We are a start-up that makes remote-driving software, and research groups want to try it on a real vehicle this year.
We need a 1/10-scale monster truck that carries a computer, a camera and a mobile-network modem.

1. Volume: 25 trucks a year, the first five with users within three months of the order. Expect changes after those five.
2. It carries our computer, a Raspberry Pi 3 B (85 × 56 mm, M2.5 holes at 58 × 49 mm, 5 V, 2.5 A), and its 25 × 24 mm camera module, looking forward. The memory card must be reachable.
3. Users add up to 0.5 kg of their own equipment on top.
4. Without that equipment it weighs no more than 2.8 kg and stands, wheels straight, in a case 500 × 370 × 220 mm inside.
5. It drives on dry paths, short grass and grit, with 40 mm clear under the chassis when fully loaded.
6. It reaches 5 m/s on the flat and climbs short 1-in-5 ramps, fully loaded.
7. It turns round in a 2 m wide corridor without reversing.
8. It runs for 30 minutes of mixed driving on a 7.4 V pack. A user changes the pack in five minutes with hand tools.
9. It survives rolling off a 50 mm kerb and hitting a wall head-on at 1 m/s.
10. It brakes by itself within 0.5 s of the last drive command. A bystander can also cut the drive by hand.
11. Users can fit ordinary 1/10 wheels with a 12 mm hex, and a light shell held by body clips.
12. Users replace crash-damaged parts themselves, from a small stock of spares.

## Design

**Loads to design for**

1. **Weight.** I plan on 2.3 kg, plus 0.5 kg of payload: 2.8 kg, or 27.5 N.
2. **Kerb.** I take 100 N in each shock. Through the arms' leverage that is 42 N at each front wheel and 62 N at each rear one, about 210 N in all, or 7.6 times the laden weight.
3. **Wall.** At 1 m/s the truck carries ½ × 2.8 × 1² = 1.4 J. If the nose gives 8 mm, the force peaks near 2 × 1.4 / 0.008 = 350 N.

**A truck that can change after five units**

4. **Nylon from powder.** There are 32 different nylon shapes. Injection moulding would need a tool for each, to make 25 to 100 pieces a year, and every user's complaint would mean recutting one. I sinter them from PA12. Bearing seats get 0.3 mm of stock and are milled; pivots are reamed to 0.05 mm of play.
5. **Few spares.** Each lower arm is alike above and below, so one front and one rear arm serve both sides. E-clips hold their pins.

**Wheels, ground and springs**

6. **120 mm tyres.** They put the tub's floor 52 mm up. Tyres of 90 mm would lower it by 15 mm, and the payload takes another 6 mm: 31 mm, too little.
7. **Independent arms, 81 mm in front and 78 mm behind.** The truck is then about 330 mm wide. A solid rear axle would be simpler, but it would carry the gears and motor up and down with the wheels.
8. **Soft springs.** Wire of 1.1 mm in eight coils gives 0.76 N/mm, or about 0.3 N/mm at a rear wheel. The payload puts 1.75 N more on each rear wheel: 6 mm of sink. Stroke is 20 mm, and on the bump stops the floor still clears flat ground by about 20 mm.
9. **Rear shocks off the arms' centreline.** The rear shocks stand ahead of the axle, clear of the drive shafts, and so twist their arms. Those arms are therefore solid beside the shock.

**Drive**

10. **Rear wheels only.** A 1-in-5 ramp needs 5.4 N, plus about 1.4 N of rolling drag. The rear tyres carry some 18 N, so a friction of 0.6 gives 10.8 N. Four-wheel drive would need a second differential, and a shaft where the battery and steering lie.
11. **One 540 motor, geared 11.6 to 1** (80/20 × 52/18). At 15,000 rpm the wheels turn at 1,300 rpm: 8.2 m/s. The ramp takes 6.8 N × 0.06 m = 0.41 N m, or 0.039 N m at the motor with a tenth lost in the gears. That is twice its continuous rating and a quarter of its stall torque, so ramps must be short.
12. **A slipper clutch at 0.5 N m.** The stalled motor would put 0.15 × 4 = 0.6 N m on the spur gear, so the clutch slips first. It caps the tooth force at the acetal differential gear at 0.5 / 0.0072 = 69 N, about 21 MPa at the tooth root.
13. **A closed gear case in two halves.** It keeps grit out. Three 5.8 mm spigots in 6 mm sockets line the halves up; they are milled in one set-up with each half's bearing seats, and the bolts only clamp.

**Steering**

14. **A standard servo, two bellcranks and a bridge.** At 23° of crank the bridge moves 20 × sin 23° = 7.8 mm, which turns a 17 mm steering arm about 27°. The radius at the rear axle is 280 / tan 27° = 550 mm, so the outer front tyre sweeps a circle of about 1.55 m.
15. **Torque.** Turning the loaded front tyres on the spot, on grippy paving with a friction of 0.9, needs about 10 N × 0.9 × 0.02 m = 0.2 N m. The servo's 0.6 N m becomes about 0.9 N m at the kingpins. A servo saver yields when a wheel is struck.

**A nose that doesn't fold**

16. **Brace and pillar.** The nose rises 15° on a 3 mm plate, 35 mm wide. Alone, that plate would see 84 N × 27 mm / 52.5 mm³ = 43 MPa in a landing, close to PA12's strength. So a brace from the front tower is screwed to the steering posts and to a 10 mm pillar, and a web takes its thrust to the battery tunnel.
17. **Bumper.** Two ribs lean it on the bulkhead. I estimate that it yields at 470 N.

**Computer, power and stopping**

18. **Computer above, battery below.** The pack fills the middle of the tub. The computer sits on a deck 131.5 mm up, where the camera sees over the bumper. Four M3 inserts in its lid take the payload.
19. **Pack of 4,000 mAh.** At 15,000 rpm on 7.4 V the motor gives 0.0047 N m per ampere, so its rated torque draws 4.3 A, and its own friction about 1 A. The computer takes 1.9 A and the steering perhaps 0.5 A. Drained flat, the pack lasts 31 minutes, and more on level paths.
20. **Two ways to stop.** A small board times the servo and throttle pulses, and brakes 0.25 s after the computer's last command. A latching button at the back opens the speed controller's switch lead. The computer keeps running. Beside the button's 24 mm head, a 30 mm shelf would leave only 3 mm on each side, too little for a warning. So the shelf runs on to the left and carries a label of 30 × 21 mm, in 2 mm capitals.
21. **Leads.** The board's three sockets differ, so no plug fits another's. Motor and battery leads are 16 AWG. A 20 A fuse protects the speed controller's branch, and a 4 A fuse the computer's.
22. **Shell posts.** I allow a 20 N snag at a post's tip. The front posts are aluminium, since seven clip holes would make nylon ones snap.

**Making**

- PA12 powder: tub, towers, arms, hubs, gear case, deck, computer case, rims.
- Pressed natural rubber: tyres. This is the only mould.
- Turned: shock parts, links, pins and axles. The gears are turned and hobbed.
- Laser cut: 3 mm motor plate, slipper plates, cork pads.
- Coiled: shock and slipper springs.
- Etched and soldered: the pulse board.
- Bought: motor, servo, saver, speed controller, pack, stop button and its label, modem, bearings, ball ends, screws.

**Assembly**

1. Build the differential in grease, and close the gear case over it.
2. Add motor plate, spur gear and clutch, rear tower, arms, drive shafts, hubs, shocks and links, then the stop button's mount, whose shelf would bar the left link's way in from above (a spare goes in from the side, with the wheel off), and motor and cover. Screw this rear end to the tub.
3. Fit steering posts, cranks, bridge and servo.
4. Build the front end, screw it onto the nose plate from below, and screw its brace to posts and pillar.
5. Fit bumper, battery, electronics, side frames and deck.
6. Screw down the closed computer case, plug in the leads, and fit the wheels.

For service, two screws open the battery door, and four release the computer case for the memory card.

**Check against the brief**

1. Volume and date: to be tested. The tyre mould is the risk; shop wheels can stand in for the first five.
2. Computer, camera and modem: the mounts are met, with holes at 58 × 49 mm, the lens forward and the modem taped under the deck. The 5 V, 3 A supply is only specified: the pulse board's circuit must be drawn, and its heat worked out. The card needs four screws out.
3. Payload of 0.5 kg: the mounts are there. In a landing it works on the lid's screws and heat-set inserts, which is to be tested.
4. Size: met, about 437 × 330 × 193 mm in a case of 500 × 370 × 220 mm. Mass: 2.3 kg planned, and a rough sum of the pieces gives 2.5 kg; to be weighed.
5. Clearance: met for 40 mm, with 46 mm under the loaded chassis (about 43 mm if the bare truck weighs 2.5 kg, until the preload rings are turned up) and about 45 mm under the hubs. The side antenna hangs to about 33 mm when it is folded straight down, so it must be swivelled up.
6. Speed: met by calculation, about 7.7 m/s against rolling drag, for the 5 m/s asked. Ramp: torque is enough; motor heat is to be tested.
7. Turning: met by calculation, 1.55 m in a 2 m corridor.
8. Running time: missed by my sum, with 25 minutes once the usual fifth is left in the pack. The pack and its tunnel must grow, unless a measured mixed drive averages under 6.4 A. Pack change: to be timed.
9. Kerb and wall: to be tested. Once the front wheels are down, the loaded floor clears the kerb's edge by only 46 − 50 × 221 / 280 = 7 mm, so it will scrape as the springs give. It needs a skid plate, which isn't in the model yet. A blow on one corner of the bumper is the weak spot; it may yield from about 210 N, less than the wall's 350 N, so the ribs must be thicker.
10. Self-braking: to be tested, as the firmware is specified but not written. Hand stop: met. Nothing holds the truck on a slope afterwards. The label by the button therefore says: on a slope, stay within reach, and after any stop press the button and carry the truck to level ground. A label can't hold a truck whose driver is far away, so this stays open: will the buyer keep a helper beside it on slopes, or must I add a holding brake?
11. Hex: met for truck wheels with a bore near 70 mm; missed for smaller rims, which may touch the links. For those, axles and hexes must be longer, by a length to be worked out from the rims' bore, width and offset, and the truck gets wider. Shell: the posts are there, but camera, computer and stop button stand above the clips, so the shell needs openings for them, and the button's opening must show its label.
12. Repairs: met for arms, hubs, links and bumper, which come off with screws and clips. A cracked tub means rebuilding the truck. Does the buyer accept that, or should the nose be a separate piece, heavier for its joint?

I also accept about 0.3° of free toe at each rear wheel, and no wheel-speed sensor. The model still lacks the larger pack and tunnel, the skid plate, the thicker bumper ribs, and the longer axles and hexes for smaller rims.

design.py (build123d, millimetres) builds the pieces and their assembly, and ends with product, the parts list, where each made piece names the folder of its shop programs. Its other words: bodies: what moves as one, the first standing still; joins: how the copies of a body hold; joints: a tree, each at 0 in the pose drawn; stops: copies that meet at the end of a range; loops: pins that close a linkage; couples: gears, screws, belts and cables; rolls: how it runs on the floor; springs: their two ends; cables: drawn only; order: each copy with the way it comes from, and how far; show: about six seconds of the product at work; along: threaded on before the wire is fixed; yearly: how many are made in a year; spec: the ratings, loads, sizes and flows of such a product; drives: what moves each axis; tools: tool points with their payload. Part 1 of 4:

FILE: design.py
"""A 1/10 rear-drive monster truck that carries a computer, a camera and a modem."""

import math
from functools import cache

from build123d import *


# x runs across the truck, y rearward from the front axle, z up. Its left side is +x.
SIDES = {"left": 1, "right": -1}
WHEELBASE = 280
KICK_UP = 15
NOSE = Pos(0, 2, 67) * Rot(-KICK_UP, 0, 0)  # midway between the front arms' inner pins
TAIL = Pos(0, WHEELBASE, 67.5)  # midway between the rear arms' inner pins
CRANK_TURN = 21
CRANK_LOCK = 23

# Holes and play
PILOT, CLEAR, HEAD_ROOM = 2.3, 3.2, 6.2  # for 2.9 thread-forming and M3 screws
FINE_PILOT, FINE_CLEAR = 1.6, 2.3  # for 2 mm thread-forming screws
PLAY, RUN = 0.3, 0.05  # between sintered faces; in the pivots' reamed bores
PIN_D, SLEEVE_D, SLEEVE_L, SHORT_SLEEVE_L, EYE_T, EYE_HOLE = 3, 4.5, 4.4, 3.4, 4, 4.6
PIN_HOLE, SLEEVE_HOLE = PIN_D + RUN, SLEEVE_D + RUN  # a hinge pin runs in one piece, and is a push fit in the other
BALL_D, BALL_NECK, BALL_L = 7, 4.2, 7
CLIP_GROOVE, CLIP_W, PIN_END = 2.3, 0.65, 1.25

# Wheels
TYRE_R, LUG_H, TYRE_WALL = 60, 2, 2.5
CROWN_R, CROWN_W, SHOULDER_R = 110, 20, 17
LUGS = 18
TREAD_W, SIDE_W = 24, 32.5  # the ribs run straight down the shoulder, along the side plates' pull
LONG_LUG = [(3, -14.5), (8, -9.5), (15, -5), (TREAD_W, -2), (SIDE_W, -2), (SIDE_W, 0), (TREAD_W, 0), (15, -2.8), (8, -6.8),
            (15, 0), (TREAD_W, 5.5), (SIDE_W, 5.5), (SIDE_W, 7.5), (TREAD_W, 7.5), (15, 2.5), (8, -4), (3, -10)]
SHORT_LUG = [(0, -5), (15, 6.5), (13, 9), (0, -1.3)]
RIM_BORE, RIM_SEAT, RIM_LIP, RIM_W = 35, 36.8, 39, 31.5
BEAD_IN, BEAD_OUT = 25, 29.4
SPOKES, SPOKE_GAP = 6, 27
WHEEL_OFFSET, RIM_WEB = 14, 3.5
HEX_AF = 12  # the 12 mm wheel hex of 1/10 cars
AXLE_D, AXLE_END, AXLE_THREAD, DRIVE_PIN_AT = 5, 24, 13.6, 9.2
COLLAR_D = 6.6  # a shoulder that touches only a 685's inner ring

# Suspension. Pins, balls and shock tops are (x, z): the hub's from its middle, the others from the base frame
ARM_X, ARM_T = 24, 8
ARM_TAPER = (8, 12)  # the arm narrows from so far outside its inner pin to so far inside its outer one
CHANNEL, CHANNEL_H, CHANNEL_DEPTH = (9, 44), 3.6, 1.2  # in the arm's leading edge
ARM_ROOT, ARM_TIP, HUB_W = 20, 11, 6  # half widths
LUG_OUT = 25.5
HUB_R, HUB_L = 7.5, 7.5
SQUEEZE = 0.06  # interference in a milled nylon seat; each bearing is also trapped between a lip and its shaft's shoulder
BEARING_D, BEARING_W, BEARING_LIP = 11 - SQUEEZE, 5, 8.6  # seat of a ball bearing 685
CAMBER_L = 70.5  # between ball centres
FRONT = dict(base=NOSE, arm=81, hub_pin=(-13, -8), hub_ball=(-14, 14), inner_ball=(32, 21.5), link_y=-9.5, shock_top=(15.5, 69), shock_at=50, shock_y=2)
REAR = dict(base=TAIL, arm=78, hub_pin=(-13, -11), hub_ball=(-14, 21), inner_ball=(30, 28.5), link_y=-6, shock_top=(53.5, 84), shock_at=53, shock_y=-17)
KNUCKLE_H = 9
LINK_D, LINK_EYE, LINK_T, END_L, LINK_STUD, LINK_RELIEF = 4.8, 10.5, 3, 15.5, 7, 1.5

# Shocks: the body's sizes run down from the top eye, the shaft's up from the bottom eye
EYE_D, CAP_D, CAP_NECK, CAP_ROOF, CAP_END = 9, 15.5, 6, 9, 17
SHOCK_D, SHOCK_BORE, SHOCK_TOP, SHOCK_FLOOR, SHOCK_END, SHOCK_THREAD = 12, 8, 9.8, 42.5, 53.5, 37
LIP_R = 4.4
SEAL_D, SEAL_L, GUIDE_D, GUIDE_L, GUIDE_PITCH, GUIDE_THREAD, GUIDE_TAPPED, GUIDE_RELIEF = 5.6, 2, 8, 7.5, 0.75, 5.2, 6.3, 1.5
GUIDE_FLANGE = 2.5
ROD_END_L, ROD_END_FLAT, SEAT_T, SEAT_H = 15, 7, 1.5, 3.5
SHAFT_FROM, SHAFT_TO = 8.5, 67
PISTON_TOP, PISTON_L, PISTON_T, PORT_R = 64.5, 4.5, 3, 3
STUD_D, STUD_PITCH = 2, 0.4  # an M2 nut holds the piston on the shaft's shoulder
BUMP_BORE, BUMP_D, BUMP_L = 2.9, 8, 8  # rubber, which grips the shaft
SPRING_OD, SPRING_WIRE, SPRING_COILS, SPRING_L, SPRING_ROOM = 14.6, 1.1, 8, 52, 1
FRONT_SPRING_FREE, REAR_SPRING_FREE = 59, 63  # 0.76 N/mm: the truck's own weight sinks it through a fifth to a quarter of the stroke
RING_D, RING_T, RING_GROOVE, RING_GROOVE_D = 16.5, 3.5, (1.2, 2.2), 15.5
SHOCK_SHUT = SHOCK_END + GUIDE_FLANGE + BUMP_L + SEAT_H + ROD_END_L  # on the bump stop, with the shaft 6.5 mm under the cap
SHOCK_OPEN = PISTON_TOP - PISTON_L + SHOCK_FLOOR

# Steering
POST_X, POST_Y, POST_D, POST_FOOT, POST_TOP = 13, 56, 6, 57, 102
CRANK_L, DRIVE_ARM, BRIDGE_Z, BOSS_T = 20, 26, 68, 6.5
BRIDGE_BALL, BRIDGE_T, BRIDGE_SLEEVE_L = (22, -6), 6.4, 7
CRANK_BORE = POST_D + RUN
KNUCKLE_BALL = (-2, 17, 7.5)
TIE_ROD_L = 93.4
HORN_L, HORN_TOP = 15, 101
SERVO = (-POST_X, 100)
SERVO_BASE, SERVO_EARS, SERVO_TOP, SPLINE_TOP = 55.5, 82.5, 91.5, 96
SERVO_BAY, SERVO_LEAD_W, SERVO_LEAD_Z = 41.2, 5, 61  # the lead leaves low in the end under the output
SERVO_HOLES = [(SERVO[0] + x, SERVO[1] - 10 + y) for x in (-5, 5) for y in (-24, 24)]  # standard servo, 48 x 10
DRAG_L, DRAG_SLANT = 42.5, 14.5  # straight ahead, horn and drive arm stand square to the drag link
SAVER_FOOT, SAVER_D = 92.5, 19

# Transmission
FIRST_M, PINION_Z, SPUR_Z = 0.6, 20, 80
FINAL_M, TOP_Z, IDLER_Z, DIFF_Z = 0.8, 18, 28, 52
PLANET_M, SUN_Z, PLANET_Z = 0.6, 20, 14
BACKLASH = 0.06
RATIO = SPUR_Z / PINION_Z * DIFF_Z / TOP_Z
IDLER_WAY, TOP_WAY, MOTOR_WAY = 70, 50, -30
DIFF_W, COVER_T, COVER_D, SUN_W, PLANET_W = 6.7, 3, 36, 4, 8.6
DIFF_LIP = 0.8  # the ring gear's lips centre it on the covers
MESH_SET = 0.6  # the motor slides this far each way to set the pinion's mesh
SUN_POCKET, PLANET_POCKET, PLANET_PIN_L = 14, 10.4, 16
DIFF_SCREW_R, DIFF_CLEAR_AT, DIFF_TAPPED_AT = 14.5, (70, 250), (110, 290)
DIFF_BEARING, DIFF_BEARING_END, DIFF_SEAT_D = 12.5, 17.5, 19 - SQUEEZE  # ball bearing 6800
CUP_D, CUP_BORE, CUP_DEPTH, CUP_CHAMFER, GROOVE_W, GROOVE_R = 13, 7.1, 10, 1.2, 2.1, 5.6
CROSS_PIN_L, CROSS_PIN_HOLE, BUFFER_CORD = 10, 1.98, 2  # a press fit on the hardened 2 mm pin
CUP_SHAFT, SQUARE, DIFF_CUP_MOUTH, HUB_CUP_MOUTH, BALL_DEPTH = 6, 4, 30.5, -20.5, 5.2
DOGBONE_L, DOGBONE_D, DOGBONE_NECK = 75, 4, 3.2
CASE_W, GEAR_ROOM, PLATE_T = 14.5, 7.5, 3
PLATE_X = CASE_W + PLATE_T
CASE_BOLTS, CASE_BOLT_HOLE = [(269, 111), (294, 139), (308, 96)], 3.4  # ISO 273 medium, for M3
SPIGOT_D, SPIGOT_L, SPIGOT_HOLE, SPIGOT_HOLE_DEPTH = 5.8, 1.5, 6, 1.8  # milled in one set-up with each half's bearing seats
CASE_FEET = [(x, WHEELBASE + y) for x in (-8, 8) for y in (-21, 21)]
SLIPPER_X, SLIPPER_D, SLIPPER_T, PAD_T, SPUR_W, SLIPPER_SPRING_L = 20.5, 30, 2, 2, 6, 8
PAD_SUNK, PAD_CORNER, PAD_BORE, PAD_PLAY, BUSH_D = 1, 4, 7, 0.15, 8
SLIP_TORQUE = 0.5  # N m at the spur gear: 72 N of spring on two faces of cork on steel
FLATS, TOP_THREAD, TOP_END = 4, 35, 47.5
PINION_X, PINION_HUB, PINION_W, SET_SCREW_AT = 18.5, 4.5, 7, 2.3
MOTOR_D, MOTOR_L, MOTOR_SHAFT, MOTOR_FLAT, MOTOR_HOLES = 36, 50, 3.175, 1.2, 25  # the 540 motor's face

# Chassis
FLOOR, FLOOR_T, WALL = 52, 3, 2.5
TONGUE_W, KEEL_W, TUB_W, TUB_TOP, TUB_END, TAIL_END = 17.5, 32, 60, 92, 250, 326
NOSE_FOOT, NOSE_TOP, NOSE_BACK, FRONT_TOWER_T, TOWER_T = -3, 27, 11, 7, 4.5
WING_T, WING_DEPTH, WING_PAD = 8, (242.5, 260), 1  # the rear tower's middle, and its wings
NOSE_SCREWS = [(x, y) for x in (-11, 11) for y in (-14, 6)]
BUMPER_SCREWS = [(-8, -34), (8, -34)]
BUMPER_RIB_X, THROAT_R = (7, 15), 2.3  # two ribs behind the bumper's plate
FRONT_TOWER_SCREWS = [(-10, 21.5), (10, 21.5)]
FRONT_MOUNT_SCREWS = [(-10, -9), (10, -9)]
PILLAR, PILLAR_D, WEB_T = (0, POST_Y), 10, 4  # between the steering posts, under the front tower's brace
REAR_TOWER_X, TUB_SCREW_Z, TOWER_SCREW_Z = 8, 104, 116
REAR_MOUNT_SCREWS = [(-14, 141), (14, 141)]
GUARD_SCREWS = [(-10, 316), (10, 316)]
BAR_Y, BAR_Z, BAR_SCREW_X, BAR_FRONT, BAR_BACK = -65, 114, 32.5, -70.5, -61.5
BODY_POST, BODY_POST_FOOT, BODY_POST_L = (53, -8), 126, 36.5
CLIP_HOLES = [BODY_POST_L - 3 * k for k in range(1, 8)]
BATTERY_W, BATTERY_Y, BATTERY_H = 23.5, (124, 220), 25  # a short two-cell pack
ROOF, HATCH = 83, ((-24, -5), (125, 138))  # the pack's leads and plug go through the hatch in the tunnel's roof
CONTROLLER_Y, FUSES_Y, FUSE_CLAMPS, CLAMP_Z = (140, 176), (204, 220), (-20, -14, -2, 4), 89
SENSOR, SENSOR_T = (-17, 164, 92), 8
SOCKET, SOCKET_FLANGE, SOCKET_DEPTH, PLUG_GRIP = (-43, 113, 105), 3, 9, 15  # the battery's socket stands at the tub's edge, ahead of the deck
SOCKET_SCREWS = [(SOCKET[0], SOCKET[1] + y) for y in (-12.5, 12.5)]  # XT60 panel socket
STOP, STOP_SHELF, STOP_HOLE = (0, 273, 162), 3, 16  # a 16 mm panel switch
LABEL_X, LABEL_Y, LABEL_T = (16, 46), (256, 277), 0.2  # beside the button's head, on the same shelf
DOOR_SCREWS, DOOR_HOLE = [(12, 118), (12, 226)], 3.6  # M3, ISO 273 coarse
FRAME_X, FRAME_SCREWS_Y = 54, (120, 206)
BULLETS = [(32, 112, 117), (38, 112, 107)]
ANTENNA = (TUB_W, 108, 87)

# Computer and camera
DECK_Z, DECK_T = 131.5, 3
DECK_SCREWS = [(x, y) for x in (-28, 28) for y in (178, 232)]
TRAY_PEGS, PEG_D = [(0, 180), (0, 214)], 5
TRAY_SCREWS, EAR_T = [(x, y) for x in (-37, 37) for y in (170, 230)], 3.5
BOX_W, BOX_Y, BOX_TOP, BOX_WALL, HOOD_W, HOOD_Y, HOOD_TOP = 33, (145, 238), 158.5, 1.8, 29.5, 178, 167
PI_Y, PI_Z, PI_T, SPACER_L, BOARD_T = 147.5, 139, 1.5, 11, 1.6
PI_HOLES = [(x, y) for x in (-24.5, 24.5) for y in (171, 229)]  # Raspberry Pi, 58 x 49
PORTS = [(-17.75, 16, 13.5, 21), (1, 14.5, 15.8, 17.5), (19, 14.5, 15.8, 17.5)]  # middle, width, height, depth
PULSE_Y, PULSE_Z, PULSE_SIZE, PULSE_CORNER = 200, PI_Z + PI_T + SPACER_L, (56, 65), 3
HEADER_X, HEADER_PITCH = 24.5, 2.54  # the Raspberry Pi's 2 x 20 header
SOCKET_MOUTH = -27
LEAD_SOCKETS = {"servo": (186.5, 3, 2.5), "throttle": (197.5, 3, 2), "supply": (211, 5, 2.5)}  # y, ways and pitch: no plug fits another's socket
PAYLOAD_HOLES = [(x, y) for x in (-20, 20) for y in (185, 215)]
HOOD_SLOTS = (-26, -23.8, -21.6)
LID_SEAT = PULSE_Z + BOARD_T + 3
CAMERA_Y, CAMERA_BACK, LENS_Z, CAMERA_BOARD = 146, 158, 175, 151.5
CAMERA_FACE = [(-19.5, BOX_TOP), (19.5, BOX_TOP), (15, 192.5), (-15, 192.5)]
CAMERA_HOLES = [(x, LENS_Z + z) for x in (-10.5, 10.5) for z in (0, 12.5)]  # camera module, 21 x 12.5
HOUSING_SCREWS = [(-15.3, 162), (15.3, 162)]
BRACKET_SCREWS, BRACKET_T, NUT_ROOF = [(-7, 170.5), (7, 170.5)], 3.5, 156.5


# ---------------------------------------------------------------- geometry of the linkages

def polar(r, angle, about=(0, 0)):
    return (about[0] + r * math.cos(math.radians(angle)), about[1] + r * math.sin(math.radians(angle)))


def at(frame, x=0, y=0, z=0):
    return (frame * Pos(x, y, z)).position


def way(frame, x=0, y=0, z=1):
    return (at(frame, x, y, z) - frame.position).normalized()


def aim(point, z, x=None):
    """A frame at the point, with its z along the given way and its x as near to x as can be."""
    z = Vector(z).normalized()
    if x is None:
        return Location(Plane(origin=point, z_dir=z))
    return Location(Plane(origin=point, x_dir=Vector(x) - z * Vector(x).dot(z), z_dir=z))


def root(f, low, high):
    rising = f(high) > f(low)
    for _ in range(28):
        middle = (low + high) / 2
        low, high = (low, middle) if (f(middle) > 0) == rising else (middle, high)
    return middle


def arm_frame(end, s, droop):
    return end["base"] * Pos(s * ARM_X, 0, 0) * Rot(0, s * droop, 0)


def hub_frame(end, s, droop):
    """The hub's middle, leaning as far as the camber link holds it."""
    (px, pz), (bx, bz), (ix, iz) = end["hub_pin"], end["hub_ball"], end["inner_ball"]
    pin = polar(end["arm"], -droop, (ARM_X, 0))
    reach, slant = math.hypot(bx - px, bz - pz), math.degrees(math.atan2(bz - pz, bx - px))
    camber = root(lambda c: math.dist(polar(reach, slant + c, pin), (ix, iz)) - CAMBER_L, -25, 25)
    return end["base"] * Pos(s * pin[0], 0, pin[1]) * Rot(0, -s * camber, 0) * Pos(-s * px, 0, -pz)


def shock_length(end, droop):
    return math.dist(polar(end["shock_at"], -droop, (ARM_X, 0)), end["shock_top"])


def droop_at(end, length):
    """How far an arm hangs when its shock has a length."""
    return root(lambda d: shock_length(end, d) - length, -20, 35)


def bridge_frame(turn=CRANK_TURN):
    return Pos(*polar(CRANK_L, turn - 90, (0, POST_Y)), BRIDGE_Z)


def bridge_ball(s, turn=CRANK_TURN):
    return bridge_frame(turn) * Pos(s * BRIDGE_BALL[0], BRIDGE_BALL[1], BRIDGE_T + BALL_L / 2)


def servo_turn(turn):
    """How far the servo turns to bring the cranks to a turn."""
    ball = polar(DRIVE_ARM, 180 - DRAG_SLANT + turn, (-POST_X, POST_Y))
    return root(lambda a: math.dist(polar(HORN_L, 180 - DRAG_SLANT + a, SERVO), ball) - DRAG_L, -65, 65)


def knuckle_ball(knuckle, s):
    return knuckle * Pos(s * KNUCKLE_BALL[0], *KNUCKLE_BALL[1:])


def knuckle_frame(s, droop, turn=CRANK_TURN):
    """The knuckle, steered as far as the tie rod holds it."""
    hub, inner = hub_frame(FRONT, s, droop), bridge_ball(s, turn).position
    return hub * Rot(0, 0, root(lambda a: (knuckle_ball(hub * Rot(0, 0, a), s).position - inner).length - TIE_ROD_L, -45, 45))


def tread_height(frame, s):
    lean = abs(way(frame, s, 0, 0).Z)
    return at(frame, s * WHEEL_OFFSET).Z - CROWN_R + (CROWN_R - TYRE_R) * math.sqrt(1 - lean ** 2)


def front_droop(s, turn):
    """Each arm hangs so far that its tyre stands on the floor."""
    return root(lambda d: tread_height(knuckle_frame(s, d, turn), s), 2, 20)


BRIDGE = bridge_frame()
FRONT_DROOP = {s: front_droop(s, CRANK_TURN) for s in (1, -1)}
REAR_DROOP = root(lambda d: tread_height(hub_frame(REAR, 1, d), 1), 2, 20)

# Shaft centres as (y, z)
DIFF = (WHEELBASE, 82)
IDLER = polar(FINAL_M * (DIFF_Z + IDLER_Z) / 2, IDLER_WAY, DIFF)
TOP = polar(FINAL_M * (IDLER_Z + TOP_Z) / 2, TOP_WAY, IDLER)
MOTOR = polar(FIRST_M * (SPUR_Z + PINION_Z) / 2, MOTOR_WAY, TOP)
MOTOR_SCREWS = [polar(MOTOR_HOLES / 2, MOTOR_WAY + a, MOTOR) for a in (90, -90)]
COVER_SCREWS = [polar(31.5, MOTOR_WAY + 180, TOP), polar(22, MOTOR_WAY, MOTOR)]
PLANET_R = PLANET_M * (SUN_Z + PLANET_Z) / 2
PLANET_SPLIT = math.degrees(math.asin(PLANET_M * PLANET_Z / 2 / PLANET_R))
PLANETS_AT = [pair + a for pair in (0, 180) for a in (-PLANET_SPLIT, PLANET_SPLIT)]


def meshed(phase, teeth, toward, mate_teeth):
    """How far a gear is turned to mesh with one that is turned by phase and sees it in the direction toward."""
    return toward + 180 + (toward - phase) * teeth / mate_teeth - 180 / mate_teeth


# ---------------------------------------------------------------- features

LOW = (Align.CENTER, Align.CENTER, Align.MIN)
CUT, KEEP = Mode.SUBTRACT, Mode.INTERSECT


def rod(a, b, d, mode=Mode.ADD):
    with Locations(aim(a, Vector(b) - Vector(a))):
        Cylinder(d / 2, (Vector(b) - Vector(a)).length, align=LOW, mode=mode)


def bore(a, b, d):
    rod(a, b, d, CUT)


def lead_in(mouth, inward, d, c=0.4):
    with Locations(aim(mouth, inward)):
        Cone(d / 2 + c, d / 2 - 0.1, c + 0.1, align=LOW, mode=CUT)


def sunk_hole(mouth, depth):
    """A through hole for a 3 mm countersunk screw that goes up from the mouth."""
    with Locations(mouth):
        Cylinder(CLEAR / 2, depth, align=LOW, mode=CUT)
        Cone(3.1, 1.5, 1.6, align=LOW, mode=CUT)


def block(x, y, z, mode=Mode.ADD):
    with Locations(Pos(*(sum(side) / 2 for side in (x, y, z)))):
        Box(*(abs(b - a) for a, b in (x, y, z)), mode=mode)


def outline(points, r=0):
    """A polygon with rounded corners; a third number gives that corner a radius of its own."""
    area = sum(p[0] * q[1] - q[0] * p[1] for p, q in zip(points, [*points[1:], points[0]]))
    with BuildSketch() as sketch:
        Polygon(*[p[:2] for p in (points if area > 0 else points[::-1])], align=None)
        for p in points:
            if radius := p[2] if len(p) > 2 else r:
                fillet(sketch.vertices().sort_by_distance((*p[:2], 0))[0], radius)
    return sketch.sketch


def oblong(u, v, r=0):
    return outline([(u[0], v[0]), (u[1], v[0]), (u[1], v[1]), (u[0], v[1])], r)


def both(half):
    """The points of one half, and their mirror images."""
    return [*half, *((-p[0], *p[1:]) for p in half[::-1] if p[0])]


def tangent(a, b):
    """Where a taut belt leaves disc a and meets disc b, going anticlockwise. A disc is (u, v, radius)."""
    angle = math.degrees(math.atan2(b[1] - a[1], b[0] - a[0]) - math.acos((a[2] - b[2]) / math.dist(a[:2], b[:2])))
    return angle, polar(a[2], angle, a), polar(b[2], angle, b)


def belt(*discs):
    """The shape inside a taut belt round discs that are listed anticlockwise."""
    runs = [tangent(a, b) for a, b in zip(discs, [*discs[1:], discs[0]])]
    with BuildSketch() as sketch:
        with BuildLine():
            for disc, (before, _, meets), (angle, leaves, onward) in zip(discs, [runs[-1], *runs], runs):
                ThreePointArc(meets, polar(disc[2], before + (angle - before) % 360 / 2, disc), leaves)
                Line(leaves, onward)
        make_face()
    return sketch.sketch


def along_x(sketch, x0, x1, mode=Mode.ADD):
    extrude(Plane.YZ.offset(x0) * sketch, x1 - x0, dir=(1, 0, 0), mode=mode)


def along_y(sketch, y0, y1, mode=Mode.ADD, frame=Pos()):
    extrude(frame * (Plane.XZ.offset(-y0) * sketch), y1 - y0, dir=way(frame, 0, 1, 0), mode=mode)


def along_z(sketch, z0, z1, mode=Mode.ADD):
    extrude(Plane.XY.offset(z0) * sketch, z1 - z0, dir=(0, 0, 1), mode=mode)


def section(points):
    """A closed section of (radius, z) points; a third number reaches that point by an arc, anticlockwise if positive."""
    with BuildSketch(Plane.XZ) as sketch:
        with BuildLine():
            for a, b in zip(points, [*points[1:], points[0]]):
                RadiusArc(a[:2], b[:2], -b[2]) if len(b) > 2 else Line(a[:2], b[:2])
        make_face()
    return sketch.sketch


def turned(points, mode=Mode.ADD):
    revolve(section(points), Axis.Z, mode=mode)


def tube(points, d, bend):
    with BuildLine() as path:
        FilletPolyline(*points, radius=bend)
    with BuildSketch(Plane(origin=path.line @ 0, z_dir=path.line % 0)) as round_bar:
        Circle(d / 2)
    sweep(round_bar.sketch, path.line)


def tooth_gap(module, count):
    """The gap after the tooth that stands on the x axis of a 20 degree involute gear."""
    pitch = module * count / 2
    base, tip, foot = pitch * math.cos(math.radians(20)), pitch + module + 0.2, pitch - 1.25 * module
    involute = lambda r: math.degrees(math.tan(a := math.acos(min(base / r, 1))) - a)
    half = lambda r: math.degrees((math.pi * module / 2 + BACKLASH) / 2 / pitch) - involute(pitch) + involute(r)
    flank = lambda r, s: polar(r, 180 / count + s * half(r))
    start = max(base, foot)
    with BuildSketch() as sketch:
        with BuildLine():
            for s in (-1, 1):
                ThreePointArc(*[flank(r, s) for r in (start, (start + tip) / 2, tip)])
                if start > foot:
                    Line(flank(foot, s), flank(start, s))
            for r in (foot, tip):
                Line(flank(r, -1), flank(r, 1))
        make_face()
    return sketch.sketch


def tip_r(module, count):
    return module * (count / 2 + 1)


def spline_25():
    """The 25-tooth, 5.9 mm spline of a standard servo."""
    return outline([polar(2.95 if k % 2 else 2.7, 7.2 * k) for k in range(50)])


def mirrored(part):
    with BuildPart() as other:
        add(mirror(part, Plane.YZ, mode=Mode.PRIVATE))
    return other.part


def plain(points):
    with BuildPart() as part:
        turned(points)
    return part.part


def flipped(points):
    return [(r, -z) for r, z in points[::-1]]


def ring(inner, outer, z0, z1, c=0):
    """The section of a ring, with its outer edges chamfered by c."""
    rim = [(outer - c, z0), (outer, z0 + c), (outer, z1 - c), (outer - c, z1)] if c else [(outer, z0), (outer, z1)]
    return [(inner, z0), *rim, (inner, z1)]


# ---------------------------------------------------------------- wheels

def shoulder(lift, radius, r):
    """The crown's end, and the point at radius r on the shoulder that follows it."""
    crown = CROWN_R + min(lift + LUG_H, 0)
    slope = math.asin(CROWN_W / CROWN_R)
    end = (TYRE_R + lift - crown * (1 - math.cos(slope)), crown * math.sin(slope))
    centre = (end[0] - radius * math.cos(slope), end[1] - radius * math.sin(slope))
    return crown, end, (r, centre[1] + math.sqrt(radius ** 2 - (r - centre[0]) ** 2))


def band(lift, radius, r):
    """Shoulder, crown and shoulder of the tyre, lift above the tread, from radius r on one side to the other."""
    crown, end, side = shoulder(lift, radius, r)
    return [(side[0], -side[1]), (end[0], -end[1], radius), (*end, crown), (*side, radius)]


CAVITY = (-LUG_H - TYRE_WALL, SHOULDER_R - TYRE_WALL)


@cache
def make_tyre():
    with BuildPart() as lugs:
        for lug in (LONG_LUG, [(-w, v) for w, v in LONG_LUG], both(SHORT_LUG)):
            along_x(outline([(v, w) for w, v in lug]), -62, -41)
    with BuildPart() as tyre:
        with PolarLocations(0, LUGS):
            add(lugs.part)
        turned(band(0, SHOULDER_R + 0.8, 42), KEEP)
        lip, (side, *casing) = RIM_LIP + 0.1, band(-LUG_H, SHOULDER_R, 42)
        turned([(RIM_SEAT + 0.05, -BEAD_OUT), (lip, -BEAD_OUT), (lip, -31), (*side, 2.9), *casing, (lip, 31, 2.9), (lip, BEAD_OUT),
                (RIM_SEAT + 0.05, BEAD_OUT)])
        turned(ring(TYRE_R - LUG_H - 1, TYRE_R - 1, -0.5, 0.5))  # centre rib
        turned([(30, -BEAD_IN), (RIM_LIP, -BEAD_IN), *band(*CAVITY, 46), (RIM_LIP, BEAD_IN), (30, BEAD_IN)], CUT)
    return tyre.part


@cache
def make_foam_insert():
    return plain([(RIM_LIP - 0.4, 0.3 - BEAD_IN), *band(CAVITY[0] - 0.05, CAVITY[1] - 0.05, 52), (RIM_LIP - 0.4, BEAD_IN - 0.3)])


@cache
def make_rim():
    with BuildPart() as rim:
        turned([(8, 0), (14, 2), (RIM_BORE + 0.5, 22, 60), (RIM_BORE + 0.5, 27.5), (12, 7, -60), (8, 7)])  # the dish
        with BuildSketch() as windows:
            with PolarLocations(0, SPOKES):
                add(outline([(13, 0, 0.6), (*polar(50, -SPOKE_GAP / 2), 0), (*polar(50, SPOKE_GAP / 2), 0)]))
        along_z(windows.sketch, -1, 30, CUT)
        half = [(RIM_SEAT, BEAD_IN - 1.7), (RIM_LIP - 0.5, BEAD_IN - 1.2), (RIM_LIP - 0.5, BEAD_IN - 0.1), (RIM_SEAT, BEAD_IN - 0.1),
                (RIM_SEAT, BEAD_OUT + 0.05),
                (RIM_LIP, BEAD_OUT + 0.05), (RIM_LIP, RIM_W - 0.6), (RIM_LIP - 0.6, RIM_W), (RIM_BORE + 1.5, RIM_W), (RIM_BORE, RIM_W - 1.5)]
        turned([*flipped(half), *half])  # barrel, bead grooves and lips
        turned([(2.1, -4.5), (9.5, -4.5), (9.5, 8), (6.5, 8), (6, RIM_WEB), (2.1, RIM_WEB)])  # hub
        with BuildSketch(Plane.XY.offset(-4.5)):
            RegularPolygon(HEX_AF / 2 + 0.15, 6, major_radius=False)
        extrude(amount=4.5, mode=CUT)
        bore((RIM_BORE - 1, 0, -10), (RIM_LIP, 0, -10), 2.5)  # the tyre breathes through it
    return rim.part


HEX_FOOT = HUB_L + 0.2


@cache
def make_wheel_hex():
    with BuildPart() as part:
        with BuildSketch(Plane.XY.offset(HEX_FOOT + 0.6)):
            RegularPolygon(HEX_AF / 2, 6, major_radius=False)
        extrude(amount=WHEEL_OFFSET - HEX_FOOT - 0.6)
        rod((0, 0, HEX_FOOT), (0, 0, HEX_FOOT + 0.6), COLLAR_D)
        bore((0, 0, 0), (0, 0, WHEEL_OFFSET), AXLE_D + 0.05)
        block((-8, 8), (-1.05, 1.05), (0, DRIVE_PIN_AT + 1), CUT)
    return part.part


STUB = [(COLLAR_D / 2, -HEX_FOOT), (AXLE_D / 2 - 0.005, -HEX_FOOT), (AXLE_D / 2 - 0.005, AXLE_THREAD - 0.5), (2, AXLE_THREAD), (2, AXLE_END - 0.4),
        (1.6, AXLE_END), (0, AXLE_END)]
FRONT_AXLE = [(0, -9), (COLLAR_D / 2 - 0.3, -9), (COLLAR_D / 2, -8.7), *STUB]
REAR_AXLE = [(0, HUB_CUP_MOUTH), (CUP_D / 2 - 0.4, HUB_CUP_MOUTH), (CUP_D / 2, HUB_CUP_MOUTH + 0.4), (CUP_D / 2, -9), (CUP_D / 2 - 0.6, -8.4),
             (COLLAR_D / 2, -8.4), *STUB]


def cup(mouth, inward):
    """The socket for a dogbone: a bore, and two grooves for its cross pin."""
    floor = mouth + inward * CUP_DEPTH
    bore((0, 0, mouth), (0, 0, floor), CUP_BORE)
    lead_in((0, 0, mouth), (0, 0, inward), CUP_BORE, CUP_CHAMFER)
    along_z(belt(*[(s * (GROOVE_R - GROOVE_W / 2), 0, GROOVE_W / 2) for s in (1, -1)]), *sorted((mouth, floor - inward * 1.5)), CUT)


@cache
def make_front_axle():
    with BuildPart() as axle:
        turned(FRONT_AXLE)
        bore((-3, 0, DRIVE_PIN_AT), (3, 0, DRIVE_PIN_AT), 2)
    return axle.part


@cache
def make_rear_axle():
    with BuildPart() as axle:
        turned(REAR_AXLE)
        cup(HUB_CUP_MOUTH, 1)
        bore((-3, 0, DRIVE_PIN_AT), (3, 0, DRIVE_PIN_AT), 2)
    return axle.part


# ---------------------------------------------------------------- suspension

def arm(end, windows):
    """A ladder arm, alike above and below, so that one serves both sides."""
    length = end["arm"]
    with BuildPart() as part:
        along_y(belt((0, 0, ARM_T / 2), (length, 0, ARM_T / 2 - 0.5)), -ARM_ROOT, ARM_ROOT)
        wide, narrow = ARM_TAPER[0], length - ARM_TAPER[1]
        plan = [(-5, ARM_ROOT), (wide, ARM_ROOT, 20), (narrow, ARM_TIP, 20), (length + 5, ARM_TIP)]
        along_z(outline([*plan, *((p[0], -p[1], *p[2:]) for p in plan[::-1])]), -ARM_T, ARM_T, KEEP)
        along_z(oblong((length - 11, length + 8), (-HUB_W - PLAY, HUB_W + PLAY), 1.5), -ARM_T, ARM_T, CUT)
        for window in windows:
            along_z(outline(window, 1.5), -ARM_T, ARM_T, CUT)
        with Locations(Pos(wide, -ARM_ROOT) * Rot(0, 0, math.degrees(math.atan2(ARM_ROOT - ARM_TIP, narrow - wide)))):
            block([x - wide for x in CHANNEL], (-1, CHANNEL_DEPTH), (-CHANNEL_H / 2, CHANNEL_H / 2), CUT)
        x, y = end["shock_at"], end["shock_y"]
        if abs(y) < ARM_TIP:  # the shock's eye lies between two bosses
            rod((x, -12, 0), (x, y - SLEEVE_L / 2, 0), 6.6)
            rod((x, y + SLEEVE_L / 2, 0), (x, 15, 0), 6.6)
            bore((x, y, 0), (x, 16, 0), CLEAR)
            bore((x, -11.5, 0), (x, y, 0), PILOT)
        else:
            rod((x, y + SLEEVE_L / 2, 0), (x, -2, 0), 6.6)
            bore((x, y, 0), (x, -3.5, 0), PILOT)
        for pin, half, d in ((0, ARM_ROOT, PIN_HOLE), (length, ARM_TIP, PIN_D)):
            bore((pin, -half, 0), (pin, half, 0), d)
            for s in (1, -1):
                lead_in((pin, s * half, 0), (0, -s, 0), d, 0.3)
    return part.part


ROOT_WINDOWS = [[(6, -16), (6, 12.5), (26, -13.3)], [(9.5, 15.7), (29, 13), (29, -10)]]


@cache
def make_front_arm():
    return arm(FRONT, [*ROOT_WINDOWS, [(31.5, -12.4), (31.5, 12.4), (61, 8.3), (61, -8.3)]])


@cache
def make_rear_arm():
    return arm(REAR, ROOT_WINDOWS)  # solid beside the shock, which stands ahead of the arm and twists it


def hub_pivot(x, z):
    bore((x, -HUB_W, z), (x, HUB_W, z), PIN_HOLE)
    for s in (1, -1):
        lead_in((x, s * HUB_W, z), (0, -s, 0), PIN_HOLE, 0.3)


@cache
def make_left_carrier():
    (px, pz), (bx, bz) = FRONT["hub_pin"], FRONT["hub_ball"]
    gap, top = KNUCKLE_H + PLAY, KNUCKLE_H + PLAY + EYE_T
    with BuildPart() as part:
        along_y(outline([(8, -top), (8, -gap), (-11.3, -gap, 1.5), (-11.3, gap, 1.5), (8, gap), (8, top), (-17, top), (-17, -top, 4)]), -HUB_W, HUB_W)
        along_z(belt((-30, 0, HUB_W), (0, 0, HUB_W - 0.5)), -top, top, KEEP)
        along_z(outline([(-10, 1.5), (-10, 7), (-16, 7)]), -4, 7, CUT)  # room for the steering arm at full lock
        rod((px, -HUB_W, pz), (px, HUB_W, pz), 6.8)
        rod((bx, -HUB_W, bz), (bx, HUB_W, bz), 8)
        hub_pivot(px, pz)
        bore((bx, -HUB_W, bz), (bx, HUB_W - 1.5, bz), PILOT)
        bore((0, 0, -top), (0, 0, top), SLEEVE_HOLE)
        for s in (1, -1):
            bore((0, 0, s * (KNUCKLE_H + SHORT_SLEEVE_L - PLAY)), (0, 0, s * top), HEAD_ROOM)
            lead_in((0, 0, s * top), (0, 0, -s), HEAD_ROOM, 0.7)
            lead_in((0, 0, s * (KNUCKLE_H + SHORT_SLEEVE_L - PLAY)), (0, 0, -s), SLEEVE_HOLE, 0.3)
    return part.part


@cache
def make_right_carrier():
    return mirrored(make_left_carrier())


def bearing_seats():
    bore((-HUB_L, 0, 0), (HUB_L, 0, 0), AXLE_D + 2 * PLAY)
    for s in (1, -1):
        bore((s * (HUB_L - BEARING_W - 0.6), 0, 0), (s * HUB_L, 0, 0), BEARING_LIP)
        bore((s * (HUB_L - BEARING_W), 0, 0), (s * HUB_L, 0, 0), BEARING_D)
        lead_in((s * HUB_L, 0, 0), (-s, 0, 0), BEARING_D, 0.3)


@cache
def make_left_knuckle():
    x, y, z = KNUCKLE_BALL
    seat = z - BALL_L / 2
    with BuildPart() as part:
        rod((-HUB_L, 0, 0), (HUB_L, 0, 0), 2 * HUB_R)
        rod((0, 0, -KNUCKLE_H), (0, 0, KNUCKLE_H), 8)
        along_z(belt((2, 5, 4.4), (x, y, 3.3)), seat - BOSS_T, seat)
        bearing_seats()
        bore((0, 0, -KNUCKLE_H), (0, 0, KNUCKLE_H), PILOT)
        bore((x, y, seat - BOSS_T), (x, y, seat), PILOT)
    return part.part


@cache
def make_right_knuckle():
    return mirrored(make_left_knuckle())


@cache
def make_left_hub():
    (px, pz), (bx, bz) = REAR["hub_pin"], REAR["hub_ball"]
    face = REAR["link_y"] + BALL_L / 2
    with BuildPart() as part:
        rod((-HUB_L, 0, 0), (HUB_L, 0, 0), 2 * HUB_R + 1)
        along_y(outline([(px, pz + 3.4), (-HUB_L, pz + 3.4), (-HUB_L, -4), (5, -4), (5, -9, 3), (-4, pz - 3.4, 3), (px, pz - 3.4)]), -HUB_W, HUB_W)
        rod((px, -HUB_W, pz), (px, HUB_W, pz), 6.8)
        along_y(belt((-1.5, 9, 5.5), (bx, bz, 4)), face, HUB_W + 1)
        bearing_seats()
        hub_pivot(px, pz)
        bore((bx, face, bz), (bx, HUB_W + 1, bz), PILOT)
    return part.part


@cache
def make_right_hub():
    return mirrored(make_left_hub())


@cache
def make_ball_end():
    """A nylon eye with an M3 shank; it is sold with its ball in it."""
    with BuildPart() as part:
        Cylinder(LINK_EYE / 2, LINK_T)
        along_z(outline([(2, -4.2), (10, -1.2), (10, 1.2), (2, 4.2)]), -LINK_T / 2, LINK_T / 2)
        with Locations(aim((4, 0, 0), (1, 0, 0))):
            Cone(LINK_T / 2 - 0.1, LINK_D / 2 + 0.2, 3.5, align=LOW)
        rod((7.5, 0, 0), (END_L, 0, 0), LINK_D + 0.4)
        bore((END_L - LINK_STUD - 1, 0, 0), (END_L, 0, 0), 3)
        Sphere(BALL_D / 2 + 0.03, mode=CUT)
    return part.part


def link_rod(length):
    """The rod between two ball ends whose middles lie length apart."""
    half = length / 2 - END_L
    end = [(LINK_D / 2, half), (1.15, half), (1.15, half + LINK_RELIEF), (1.5, half + LINK_RELIEF), (1.5, half + LINK_STUD - 0.35),
           (1.15, half + LINK_STUD), (0, half + LINK_STUD)]
    return [*flipped(end), *end]


@cache
def make_camber_link():
    return plain(link_rod(CAMBER_L))


@cache
def make_tie_rod():
    return plain(link_rod(TIE_ROD_L))


@cache
def make_drag_link():
    return plain(link_rod(DRAG_L))


BALL_CHEEK = math.sqrt(BALL_D ** 2 - BALL_NECK ** 2) / 2
PIVOT_BALL = [(1.5, -BALL_L / 2), (BALL_NECK / 2, -BALL_L / 2), (BALL_NECK / 2, -BALL_CHEEK), (BALL_NECK / 2, BALL_CHEEK, BALL_D / 2),
              (BALL_NECK / 2, BALL_L / 2), (1.5, BALL_L / 2)]
SLEEVE, SHORT_SLEEVE, BRIDGE_SLEEVE = (ring(1.55, SLEEVE_D / 2, 0, length) for length in (SLEEVE_L, SHORT_SLEEVE_L, BRIDGE_SLEEVE_L))


@cache
def make_pivot_ball():
    return plain(PIVOT_BALL)


@cache
def make_pivot_sleeve():
    return plain(SLEEVE)


@cache
def make_short_sleeve():
    return plain(SHORT_SLEEVE)


@cache
def make_bridge_sleeve():
    return plain(BRIDGE_SLEEVE)


def hinge_pin(half):
    """A pin with a groove for an E-clip just outside each cheek."""
    r, g = PIN_D / 2, half + PLAY
    end = [(r, g), (CLIP_GROOVE / 2, g), (CLIP_GROOVE / 2, g + CLIP_W), (r, g + CLIP_W), (r, g + CLIP_W + PIN_END - 0.3),
           (r - 0.3, g + CLIP_W + PIN_END), (0, g + CLIP_W + PIN_END)]
    return [*flipped(end), *end]


@cache
def make_inner_pin():
    return plain(hinge_pin(LUG_OUT))


@cache
def make_outer_pin():
    return plain(hinge_pin(ARM_TIP))


# ---------------------------------------------------------------- shocks

SHOCK_CAP = [(0, -CAP_END), (CAP_D / 2 - 0.4, -CAP_END), (CAP_D / 2, 0.4 - CAP_END), (CAP_D / 2, -CAP_NECK - 2), (CAP_D / 2 - 2, -CAP_NECK),
             (EYE_D / 2, -CAP_NECK), (EYE_D / 2, 0), (0, EYE_D / 2, EYE_D / 2)]
ROD_END = [(0, -EYE_D / 2), (EYE_D / 2, 0, EYE_D / 2), (EYE_D / 2, ROD_END_FLAT + 1), (3.5, ROD_END_FLAT + 4), (3.5, ROD_END_L), (0, ROD_END_L)]
SHOCK_BODY = [(0, -SHOCK_END), (SHOCK_D / 2 - 0.5, -SHOCK_END), (SHOCK_D / 2, 0.5 - SHOCK_END), (SHOCK_D / 2, -SHOCK_TOP - 2.8),
              (5.4, -SHOCK_TOP - 2.2), (5.4, -SHOCK_TOP), (LIP_R, -SHOCK_TOP), (LIP_R, -CAP_ROOF), (0, -CAP_ROOF)]
SHOCK_SHAFT = [(0, SHAFT_FROM), (1.15, SHAFT_FROM), (1.5, SHAFT_FROM + 0.35), (1.5, PISTON_TOP - PISTON_L), (STUD_D / 2, PISTON_TOP - PISTON_L),
               (STUD_D / 2, SHAFT_TO - 0.3), (STUD_D / 2 - 0.3, SHAFT_TO), (0, SHAFT_TO)]
PISTON = [(0, PISTON_TOP - PISTON_L), (2.4, PISTON_TOP - PISTON_L), (2.4, PISTON_TOP - PISTON_T), (SHOCK_BORE / 2 - 0.05, PISTON_TOP - PISTON_T),
          (SHOCK_BORE / 2 - 0.05, PISTON_TOP), (0, PISTON_TOP)]
RUN_OUT = 0.6  # the shaft's lower thread fades out just past the rod end, which tightens there
SHAFT_THREADS = [(3, 0.5, SHAFT_FROM, ROD_END_L + RUN_OUT), (STUD_D, STUD_PITCH, SHAFT_TO, PISTON_TOP - 3 * STUD_PITCH)]
GUIDE_ROOT = 3.5
SHAFT_GUIDE = [(r, z - SHOCK_END) for r, z in [(1.525, -GUIDE_FLANGE), (5, -GUIDE_FLANGE), (5, 0), (GUIDE_ROOT, 0), (GUIDE_ROOT, GUIDE_RELIEF),
        (GUIDE_D / 2, GUIDE_RELIEF), (GUIDE_D / 2, GUIDE_THREAD - 0.45), (3.55, GUIDE_THREAD), (3.55, GUIDE_L), (1.525, GUIDE_L)]]
SPRING_SEAT = [(1.55, 0), (7.75, 0), (7.75, SEAT_T), (6, SEAT_T), (6, SEAT_H - 0.4), (5.6, SEAT_H), (1.55, SEAT_H)]
PRELOAD_RING = [(SHOCK_D / 2, 0), (RING_D / 2, 0), (RING_D / 2, RING_GROOVE[0]), *((RING_GROOVE_D / 2, z) for z in RING_GROOVE),
                (RING_D / 2, RING_GROOVE[1]), (RING_D / 2, RING_T - 0.4), (RING_D / 2 - 0.4, RING_T), (SHOCK_D / 2, RING_T)]


def eye(z0, z1):
    for s in (1, -1):
        block((-9, 9), (s * EYE_T / 2, s * 9), (z0, z1), CUT)
    bore((0, -9, 0), (0, 9, 0), EYE_HOLE)


@cache
def make_shock_cap():
    with BuildPart() as part:
        turned(SHOCK_CAP)
        bore((0, 0, -CAP_END), (0, 0, -CAP_ROOF - 1.6), SHOCK_D)  # M12 x 1
        bore((0, 0, -CAP_END), (0, 0, -CAP_ROOF), SHOCK_D - 1)
        eye(-CAP_NECK, EYE_D)
    return part.part


@cache
def make_rod_end():
    with BuildPart() as part:
        turned(ROD_END)
        bore((0, 0, SHAFT_FROM - 1), (0, 0, ROD_END_L), 3)  # M3, screwed tight onto the run-out of the shaft's thread
        bore((0, 0, SHAFT_FROM - 2.5), (0, 0, ROD_END_L), 2.5)
        eye(-EYE_D, ROD_END_FLAT)
    return part.part


@cache
def make_shock_body():
    with BuildPart() as part:
        turned(SHOCK_BODY)  # M12 x 1 for cap and preload ring; the cap stops on the lip, with its seal squeezed a fifth
        bore((0, 0, -SHOCK_FLOOR), (0, 0, 0), SHOCK_BORE)
        bore((0, 0, -SHOCK_END), (0, 0, 0), 3.1)
        bore((0, 0, -SHOCK_END), (0, 0, GUIDE_L + SEAL_L - SHOCK_END), SEAL_D)
        bore((0, 0, -SHOCK_END), (0, 0, GUIDE_L - SHOCK_END), GUIDE_D - GUIDE_PITCH)
        bore((0, 0, -SHOCK_END), (0, 0, GUIDE_TAPPED - SHOCK_END), GUIDE_D)  # M8 x 0.75
    return part.part


@cache
def make_piston():
    with BuildPart() as part:
        turned(PISTON)  # its hub ends the droop on the body's floor
        bore((0, 0, 0), (0, 0, PISTON_TOP), STUD_D + RUN)
        for x in (-PORT_R, PORT_R):
            bore((x, 0, PISTON_TOP - PISTON_T), (x, 0, PISTON_TOP), 1)
    return part.part


@cache
def make_shock_shaft():
    return plain(SHOCK_SHAFT)


@cache
def make_shaft_guide():
    return plain(SHAFT_GUIDE)


@cache
def make_spring_seat():
    return plain(SPRING_SEAT)


@cache
def make_preload_ring():
    return plain(PRELOAD_RING)


SHOCK_SPRING = ring(SPRING_OD / 2 - SPRING_WIRE, SPRING_OD / 2, 0, SPRING_L)


@cache
def make_shock_spring():
    return plain(SHOCK_SPRING)


@cache
def make_rear_shock_spring():
    return plain(SHOCK_SPRING)


# ---------------------------------------------------------------- steering

STEERING_POST = ring(0, POST_D / 2, POST_FOOT, POST_TOP, 0.3)
POST_THREAD = 8


@cache
def make_steering_post():
    with BuildPart() as part:
        turned(STEERING_POST)
        for z, inward in ((POST_FOOT, 1), (POST_TOP, -1)):
            bore((0, 0, z), (0, 0, z + inward * POST_THREAD), 3)  # M3
            bore((0, 0, z), (0, 0, z + inward * (POST_THREAD + 1.5)), 2.5)
    return part.part


def bellcrank(driven):
    with BuildPart() as part:
        rod((0, 0, POST_FOOT + PLAY), (0, 0, POST_TOP - PLAY), 10)
        along_z(belt((0, 0, 4.7), (0, -CRANK_L, 3.6)), BRIDGE_Z - PLAY - BOSS_T, BRIDGE_Z - PLAY)
        bore((0, -CRANK_L, 0), (0, -CRANK_L, BRIDGE_Z), PILOT)
        if driven:
            tip = polar(DRIVE_ARM, 180 - DRAG_SLANT)
            along_z(belt((0, 0, 4.7), (*tip, 3.4)), HORN_TOP - BOSS_T, HORN_TOP)
            bore((*tip, 0), (*tip, HORN_TOP), PILOT)
        bore((0, 0, 0), (0, 0, POST_TOP), CRANK_BORE)
        lead_in((0, 0, POST_FOOT + PLAY), (0, 0, 1), CRANK_BORE)
        lead_in((0, 0, POST_TOP - PLAY), (0, 0, -1), CRANK_BORE, 0.3)
    return part.part


@cache
def make_drive_crank():
    return bellcrank(True)


@cache
def make_idler_crank():
    return bellcrank(False)


@cache
def make_steering_bridge():
    x, y = BRIDGE_BALL
    with BuildPart() as part:
        along_z(belt((-x, y, 3.4), (x, y, 3.4), (POST_X, 0, 4.5), (-POST_X, 0, 4.5)), 0, BRIDGE_T)
        for s in (1, -1):
            bore((s * x, y, 0), (s * x, y, BRIDGE_T), PILOT)
            bore((s * POST_X, 0, 0), (s * POST_X, 0, BRIDGE_T), SLEEVE_HOLE)
            lead_in((s * POST_X, 0, BRIDGE_T), (0, 0, -1), SLEEVE_HOLE, 0.3)
    return part.part


# ---------------------------------------------------------------- transmission; the turned pieces lie along z

def gear(module, count, z0, z1, blank):
    """A turned blank whose largest diameter is cut into teeth between z0 and z1."""
    with BuildPart() as gap:
        along_z(tooth_gap(module, count), z0, z1)
    with BuildPart() as part:
        turned(blank)
        with PolarLocations(0, count):
            add(gap.part, mode=CUT)
    return part.part


def journal(face, tip):
    """From a gear's tip, over the shoulder that its bearing rests on, to the journal."""
    return [(tip, face), (COLLAR_D / 2 + 1, face), (COLLAR_D / 2, face + 1), (COLLAR_D / 2, GEAR_ROOM - 0.05), (AXLE_D / 2, GEAR_ROOM - 0.05)]


IDLER_W, TOP_W = 5, 5.5  # half widths
JOURNAL_END = [(AXLE_D / 2, GEAR_ROOM + BEARING_W - 0.3), (AXLE_D / 2 - 0.3, GEAR_ROOM + BEARING_W), (0, GEAR_ROOM + BEARING_W)]
IDLER_HALF = [*journal(IDLER_W, tip_r(FINAL_M, IDLER_Z)), *JOURNAL_END]
IDLER_GEAR = [*flipped(IDLER_HALF), *IDLER_HALF]
TOP_HALF = journal(TOP_W, tip_r(FINAL_M, TOP_Z))

TOP_SHAFT = [*flipped([*TOP_HALF, *JOURNAL_END]), *TOP_HALF, (AXLE_D / 2, TOP_THREAD - 0.5), (2, TOP_THREAD), (2, TOP_END - 0.4), (1.6, TOP_END),
             (0, TOP_END)]
PINION = [(1.6, 0), (4.7, 0), (5, 0.3), (5, PINION_HUB), (tip_r(FIRST_M, PINION_Z), PINION_HUB), (tip_r(FIRST_M, PINION_Z), PINION_HUB + PINION_W),
          (1.6, PINION_HUB + PINION_W)]
SPUR_GEAR = ring((BUSH_D - SQUEEZE) / 2, tip_r(FIRST_M, SPUR_Z), 0, SPUR_W)
DIFF_FACE = DIFF_W + DIFF_LIP
DIFF_GEAR = ring(0, tip_r(FINAL_M, DIFF_Z), -DIFF_FACE, DIFF_FACE)
SUN_FACE = DIFF_W - 0.1
SUN_GEAR = ring(0, tip_r(PLANET_M, SUN_Z), SUN_FACE - SUN_W, SUN_FACE)
PLANET_GEAR = [(1.525, -SUN_FACE), (3, -SUN_FACE), (3, SUN_FACE - PLANET_W), (tip_r(PLANET_M, PLANET_Z), SUN_FACE - PLANET_W),
               (tip_r(PLANET_M, PLANET_Z), SUN_FACE), (1.525, SUN_FACE)]
DIFF_COVER = [(CUP_SHAFT / 2 + 0.025, DIFF_W), (COVER_D / 2, DIFF_W), (COVER_D / 2, DIFF_W + COVER_T - 0.4), (COVER_D / 2 - 0.4, DIFF_W + COVER_T),
              (6.2, DIFF_W + COVER_T), (6.2, DIFF_BEARING),
              (5, DIFF_BEARING), (5, DIFF_BEARING_END - 0.3), (4.7, DIFF_BEARING_END), (CUP_SHAFT / 2 + 0.025, DIFF_BEARING_END)]
DRIVE_CUP = [(0, SUN_FACE - SUN_W), (CUP_SHAFT / 2 - 0.3, SUN_FACE - SUN_W), (CUP_SHAFT / 2, SUN_FACE - SUN_W + 0.3),
             (CUP_SHAFT / 2, DIFF_BEARING_END + 0.1), (CUP_D / 2 - 0.8, DIFF_BEARING_END + 0.1),
             (CUP_D / 2, DIFF_BEARING_END + 0.9), (CUP_D / 2, DIFF_CUP_MOUTH - 0.4), (CUP_D / 2 - 0.4, DIFF_CUP_MOUTH), (0, DIFF_CUP_MOUTH)]
BONE_CHEEK = math.sqrt(BALL_D ** 2 - DOGBONE_NECK ** 2) / 2
BONE_SHANK = DOGBONE_L / 2 - 8.5
BONE_NECK = [(DOGBONE_D / 2, BONE_SHANK), (DOGBONE_NECK / 2, BONE_SHANK), (DOGBONE_NECK / 2, DOGBONE_L / 2 - BONE_CHEEK)]
DOGBONE = [(0, -DOGBONE_L / 2 - BALL_D / 2), (BALL_D / 2, -DOGBONE_L / 2, BALL_D / 2), (*flipped(BONE_NECK)[0], BALL_D / 2), *flipped(BONE_NECK)[1:],
           *BONE_NECK,
           (BALL_D / 2, DOGBONE_L / 2, BALL_D / 2), (0, DOGBONE_L / 2 + BALL_D / 2, BALL_D / 2)]
CUP_THREAD, PIN_SEAT = 7, PLANET_PIN_L / 2 + 0.1


@cache
def make_pinion():
    with BuildPart() as part:
        add(gear(FIRST_M, PINION_Z, PINION_HUB, PINION_HUB + PINION_W, PINION))
        bore((0, 0, SET_SCREW_AT), (6, 0, SET_SCREW_AT), 3)  # M3
    return part.part


def pad_outline(play=0):
    """A hexagon with round corners, which keys a slipper pad to the spur gear: it is the steel plates that slip."""
    return outline([polar((SLIPPER_D / 2 + play) / math.cos(math.radians(30)), 60 * k) for k in range(6)], PAD_CORNER + play)


@cache
def make_spur_gear():
    with BuildPart() as part:
        add(gear(FIRST_M, SPUR_Z, 0, SPUR_W, SPUR_GEAR))
        for z in (0, SPUR_W - PAD_SUNK):
            along_z(pad_outline(PAD_PLAY), z, z + PAD_SUNK, CUT)
    return part.part


@cache
def make_idler_gear():
    return gear(FINAL_M, IDLER_Z, -IDLER_W, IDLER_W, IDLER_GEAR)


@cache
def make_top_shaft():
    with BuildPart() as part:
        add(gear(FINAL_M, TOP_Z, -TOP_W, TOP_W, TOP_SHAFT))
        for s in (1, -1):
            block((-4, 4), (s * FLATS / 2, s * 4), (SLIPPER_X, TOP_THREAD), CUT)
    return part.part


@cache
def make_diff_gear():
    with BuildPart() as part:
        add(gear(FINAL_M, DIFF_Z, -DIFF_FACE, DIFF_FACE, DIFF_GEAR))
        for s in (1, -1):
            bore((0, 0, s * DIFF_W), (0, 0, s * DIFF_FACE), COVER_D + 0.05)
        Cylinder(SUN_POCKET / 2, 2 * DIFF_W, mode=CUT)
        with Locations(*[polar(PLANET_R, a) for a in PLANETS_AT]):
            Cylinder(PLANET_POCKET / 2, 2 * DIFF_W, mode=CUT)
        with Locations(*[polar(DIFF_SCREW_R, a) for a in DIFF_CLEAR_AT + DIFF_TAPPED_AT]):
            Cylinder(1.35, 2 * DIFF_W, mode=CUT)
    return part.part


@cache
def make_diff_cover():
    with BuildPart() as part:
        turned(DIFF_COVER)
        for a in PLANETS_AT:
            bore((*polar(PLANET_R, a), 0), (*polar(PLANET_R, a), PIN_SEAT), 3)
        for a in DIFF_CLEAR_AT + DIFF_TAPPED_AT:  # two clear, two M2.5: the other cover's screws come from its side
            bore((*polar(DIFF_SCREW_R, a), 0), (*polar(DIFF_SCREW_R, a), DIFF_BEARING), 2.7 if a in DIFF_CLEAR_AT else 2.5)
    return part.part


@cache
def make_sun_gear():
    with BuildPart() as part:
        add(gear(PLANET_M, SUN_Z, SUN_FACE - SUN_W, SUN_FACE, SUN_GEAR))
        Box(SQUARE + 0.05, SQUARE + 0.05, 2 * DIFF_W, mode=CUT)
    return part.part


@cache
def make_planet_gear():
    return gear(PLANET_M, PLANET_Z, SUN_FACE - PLANET_W, SUN_FACE, PLANET_GEAR)


@cache
def make_drive_cup():
    tip = SUN_FACE - SUN_W
    with BuildPart() as part:
        turned(DRIVE_CUP)
        cup(DIFF_CUP_MOUTH, -1)
        with PolarLocations(0, 4):
            block((SQUARE / 2, SQUARE), (-SQUARE, SQUARE), (0, SUN_FACE), CUT)
        bore((0, 0, tip), (0, 0, tip + CUP_THREAD), 2.5)  # M2.5
        bore((0, 0, tip), (0, 0, tip + CUP_THREAD + 1.5), 2.05)
    return part.part


@cache
def make_dogbone():
    with BuildPart() as part:
        turned(DOGBONE)
        for z in (-DOGBONE_L / 2, DOGBONE_L / 2):
            bore((-4, 0, z), (4, 0, z), CROSS_PIN_HOLE)
    return part.part


@cache
def make_slipper_plate():
    with BuildPart() as part:
        with BuildSketch():
            Circle(SLIPPER_D / 2)
            with BuildSketch(mode=CUT):
                Circle(AXLE_D / 2 + 0.1)
                Rectangle(AXLE_D + 1, FLATS + 0.15, mode=KEEP)
        extrude(amount=SLIPPER_T)
    return part.part


@cache
def make_slipper_pad():
    with BuildPart() as part:
        along_z(pad_outline(), 0, PAD_T)
        bore((0, 0, 0), (0, 0, PAD_T), PAD_BORE)
    return part.part


SLIPPER_SPRING_OD, SLIPPER_WIRE = 8.2, 1.4


@cache
def make_slipper_spring():
    return plain(ring(SLIPPER_SPRING_OD / 2 - SLIPPER_WIRE, SLIPPER_SPRING_OD / 2, 0, SLIPPER_SPRING_L))
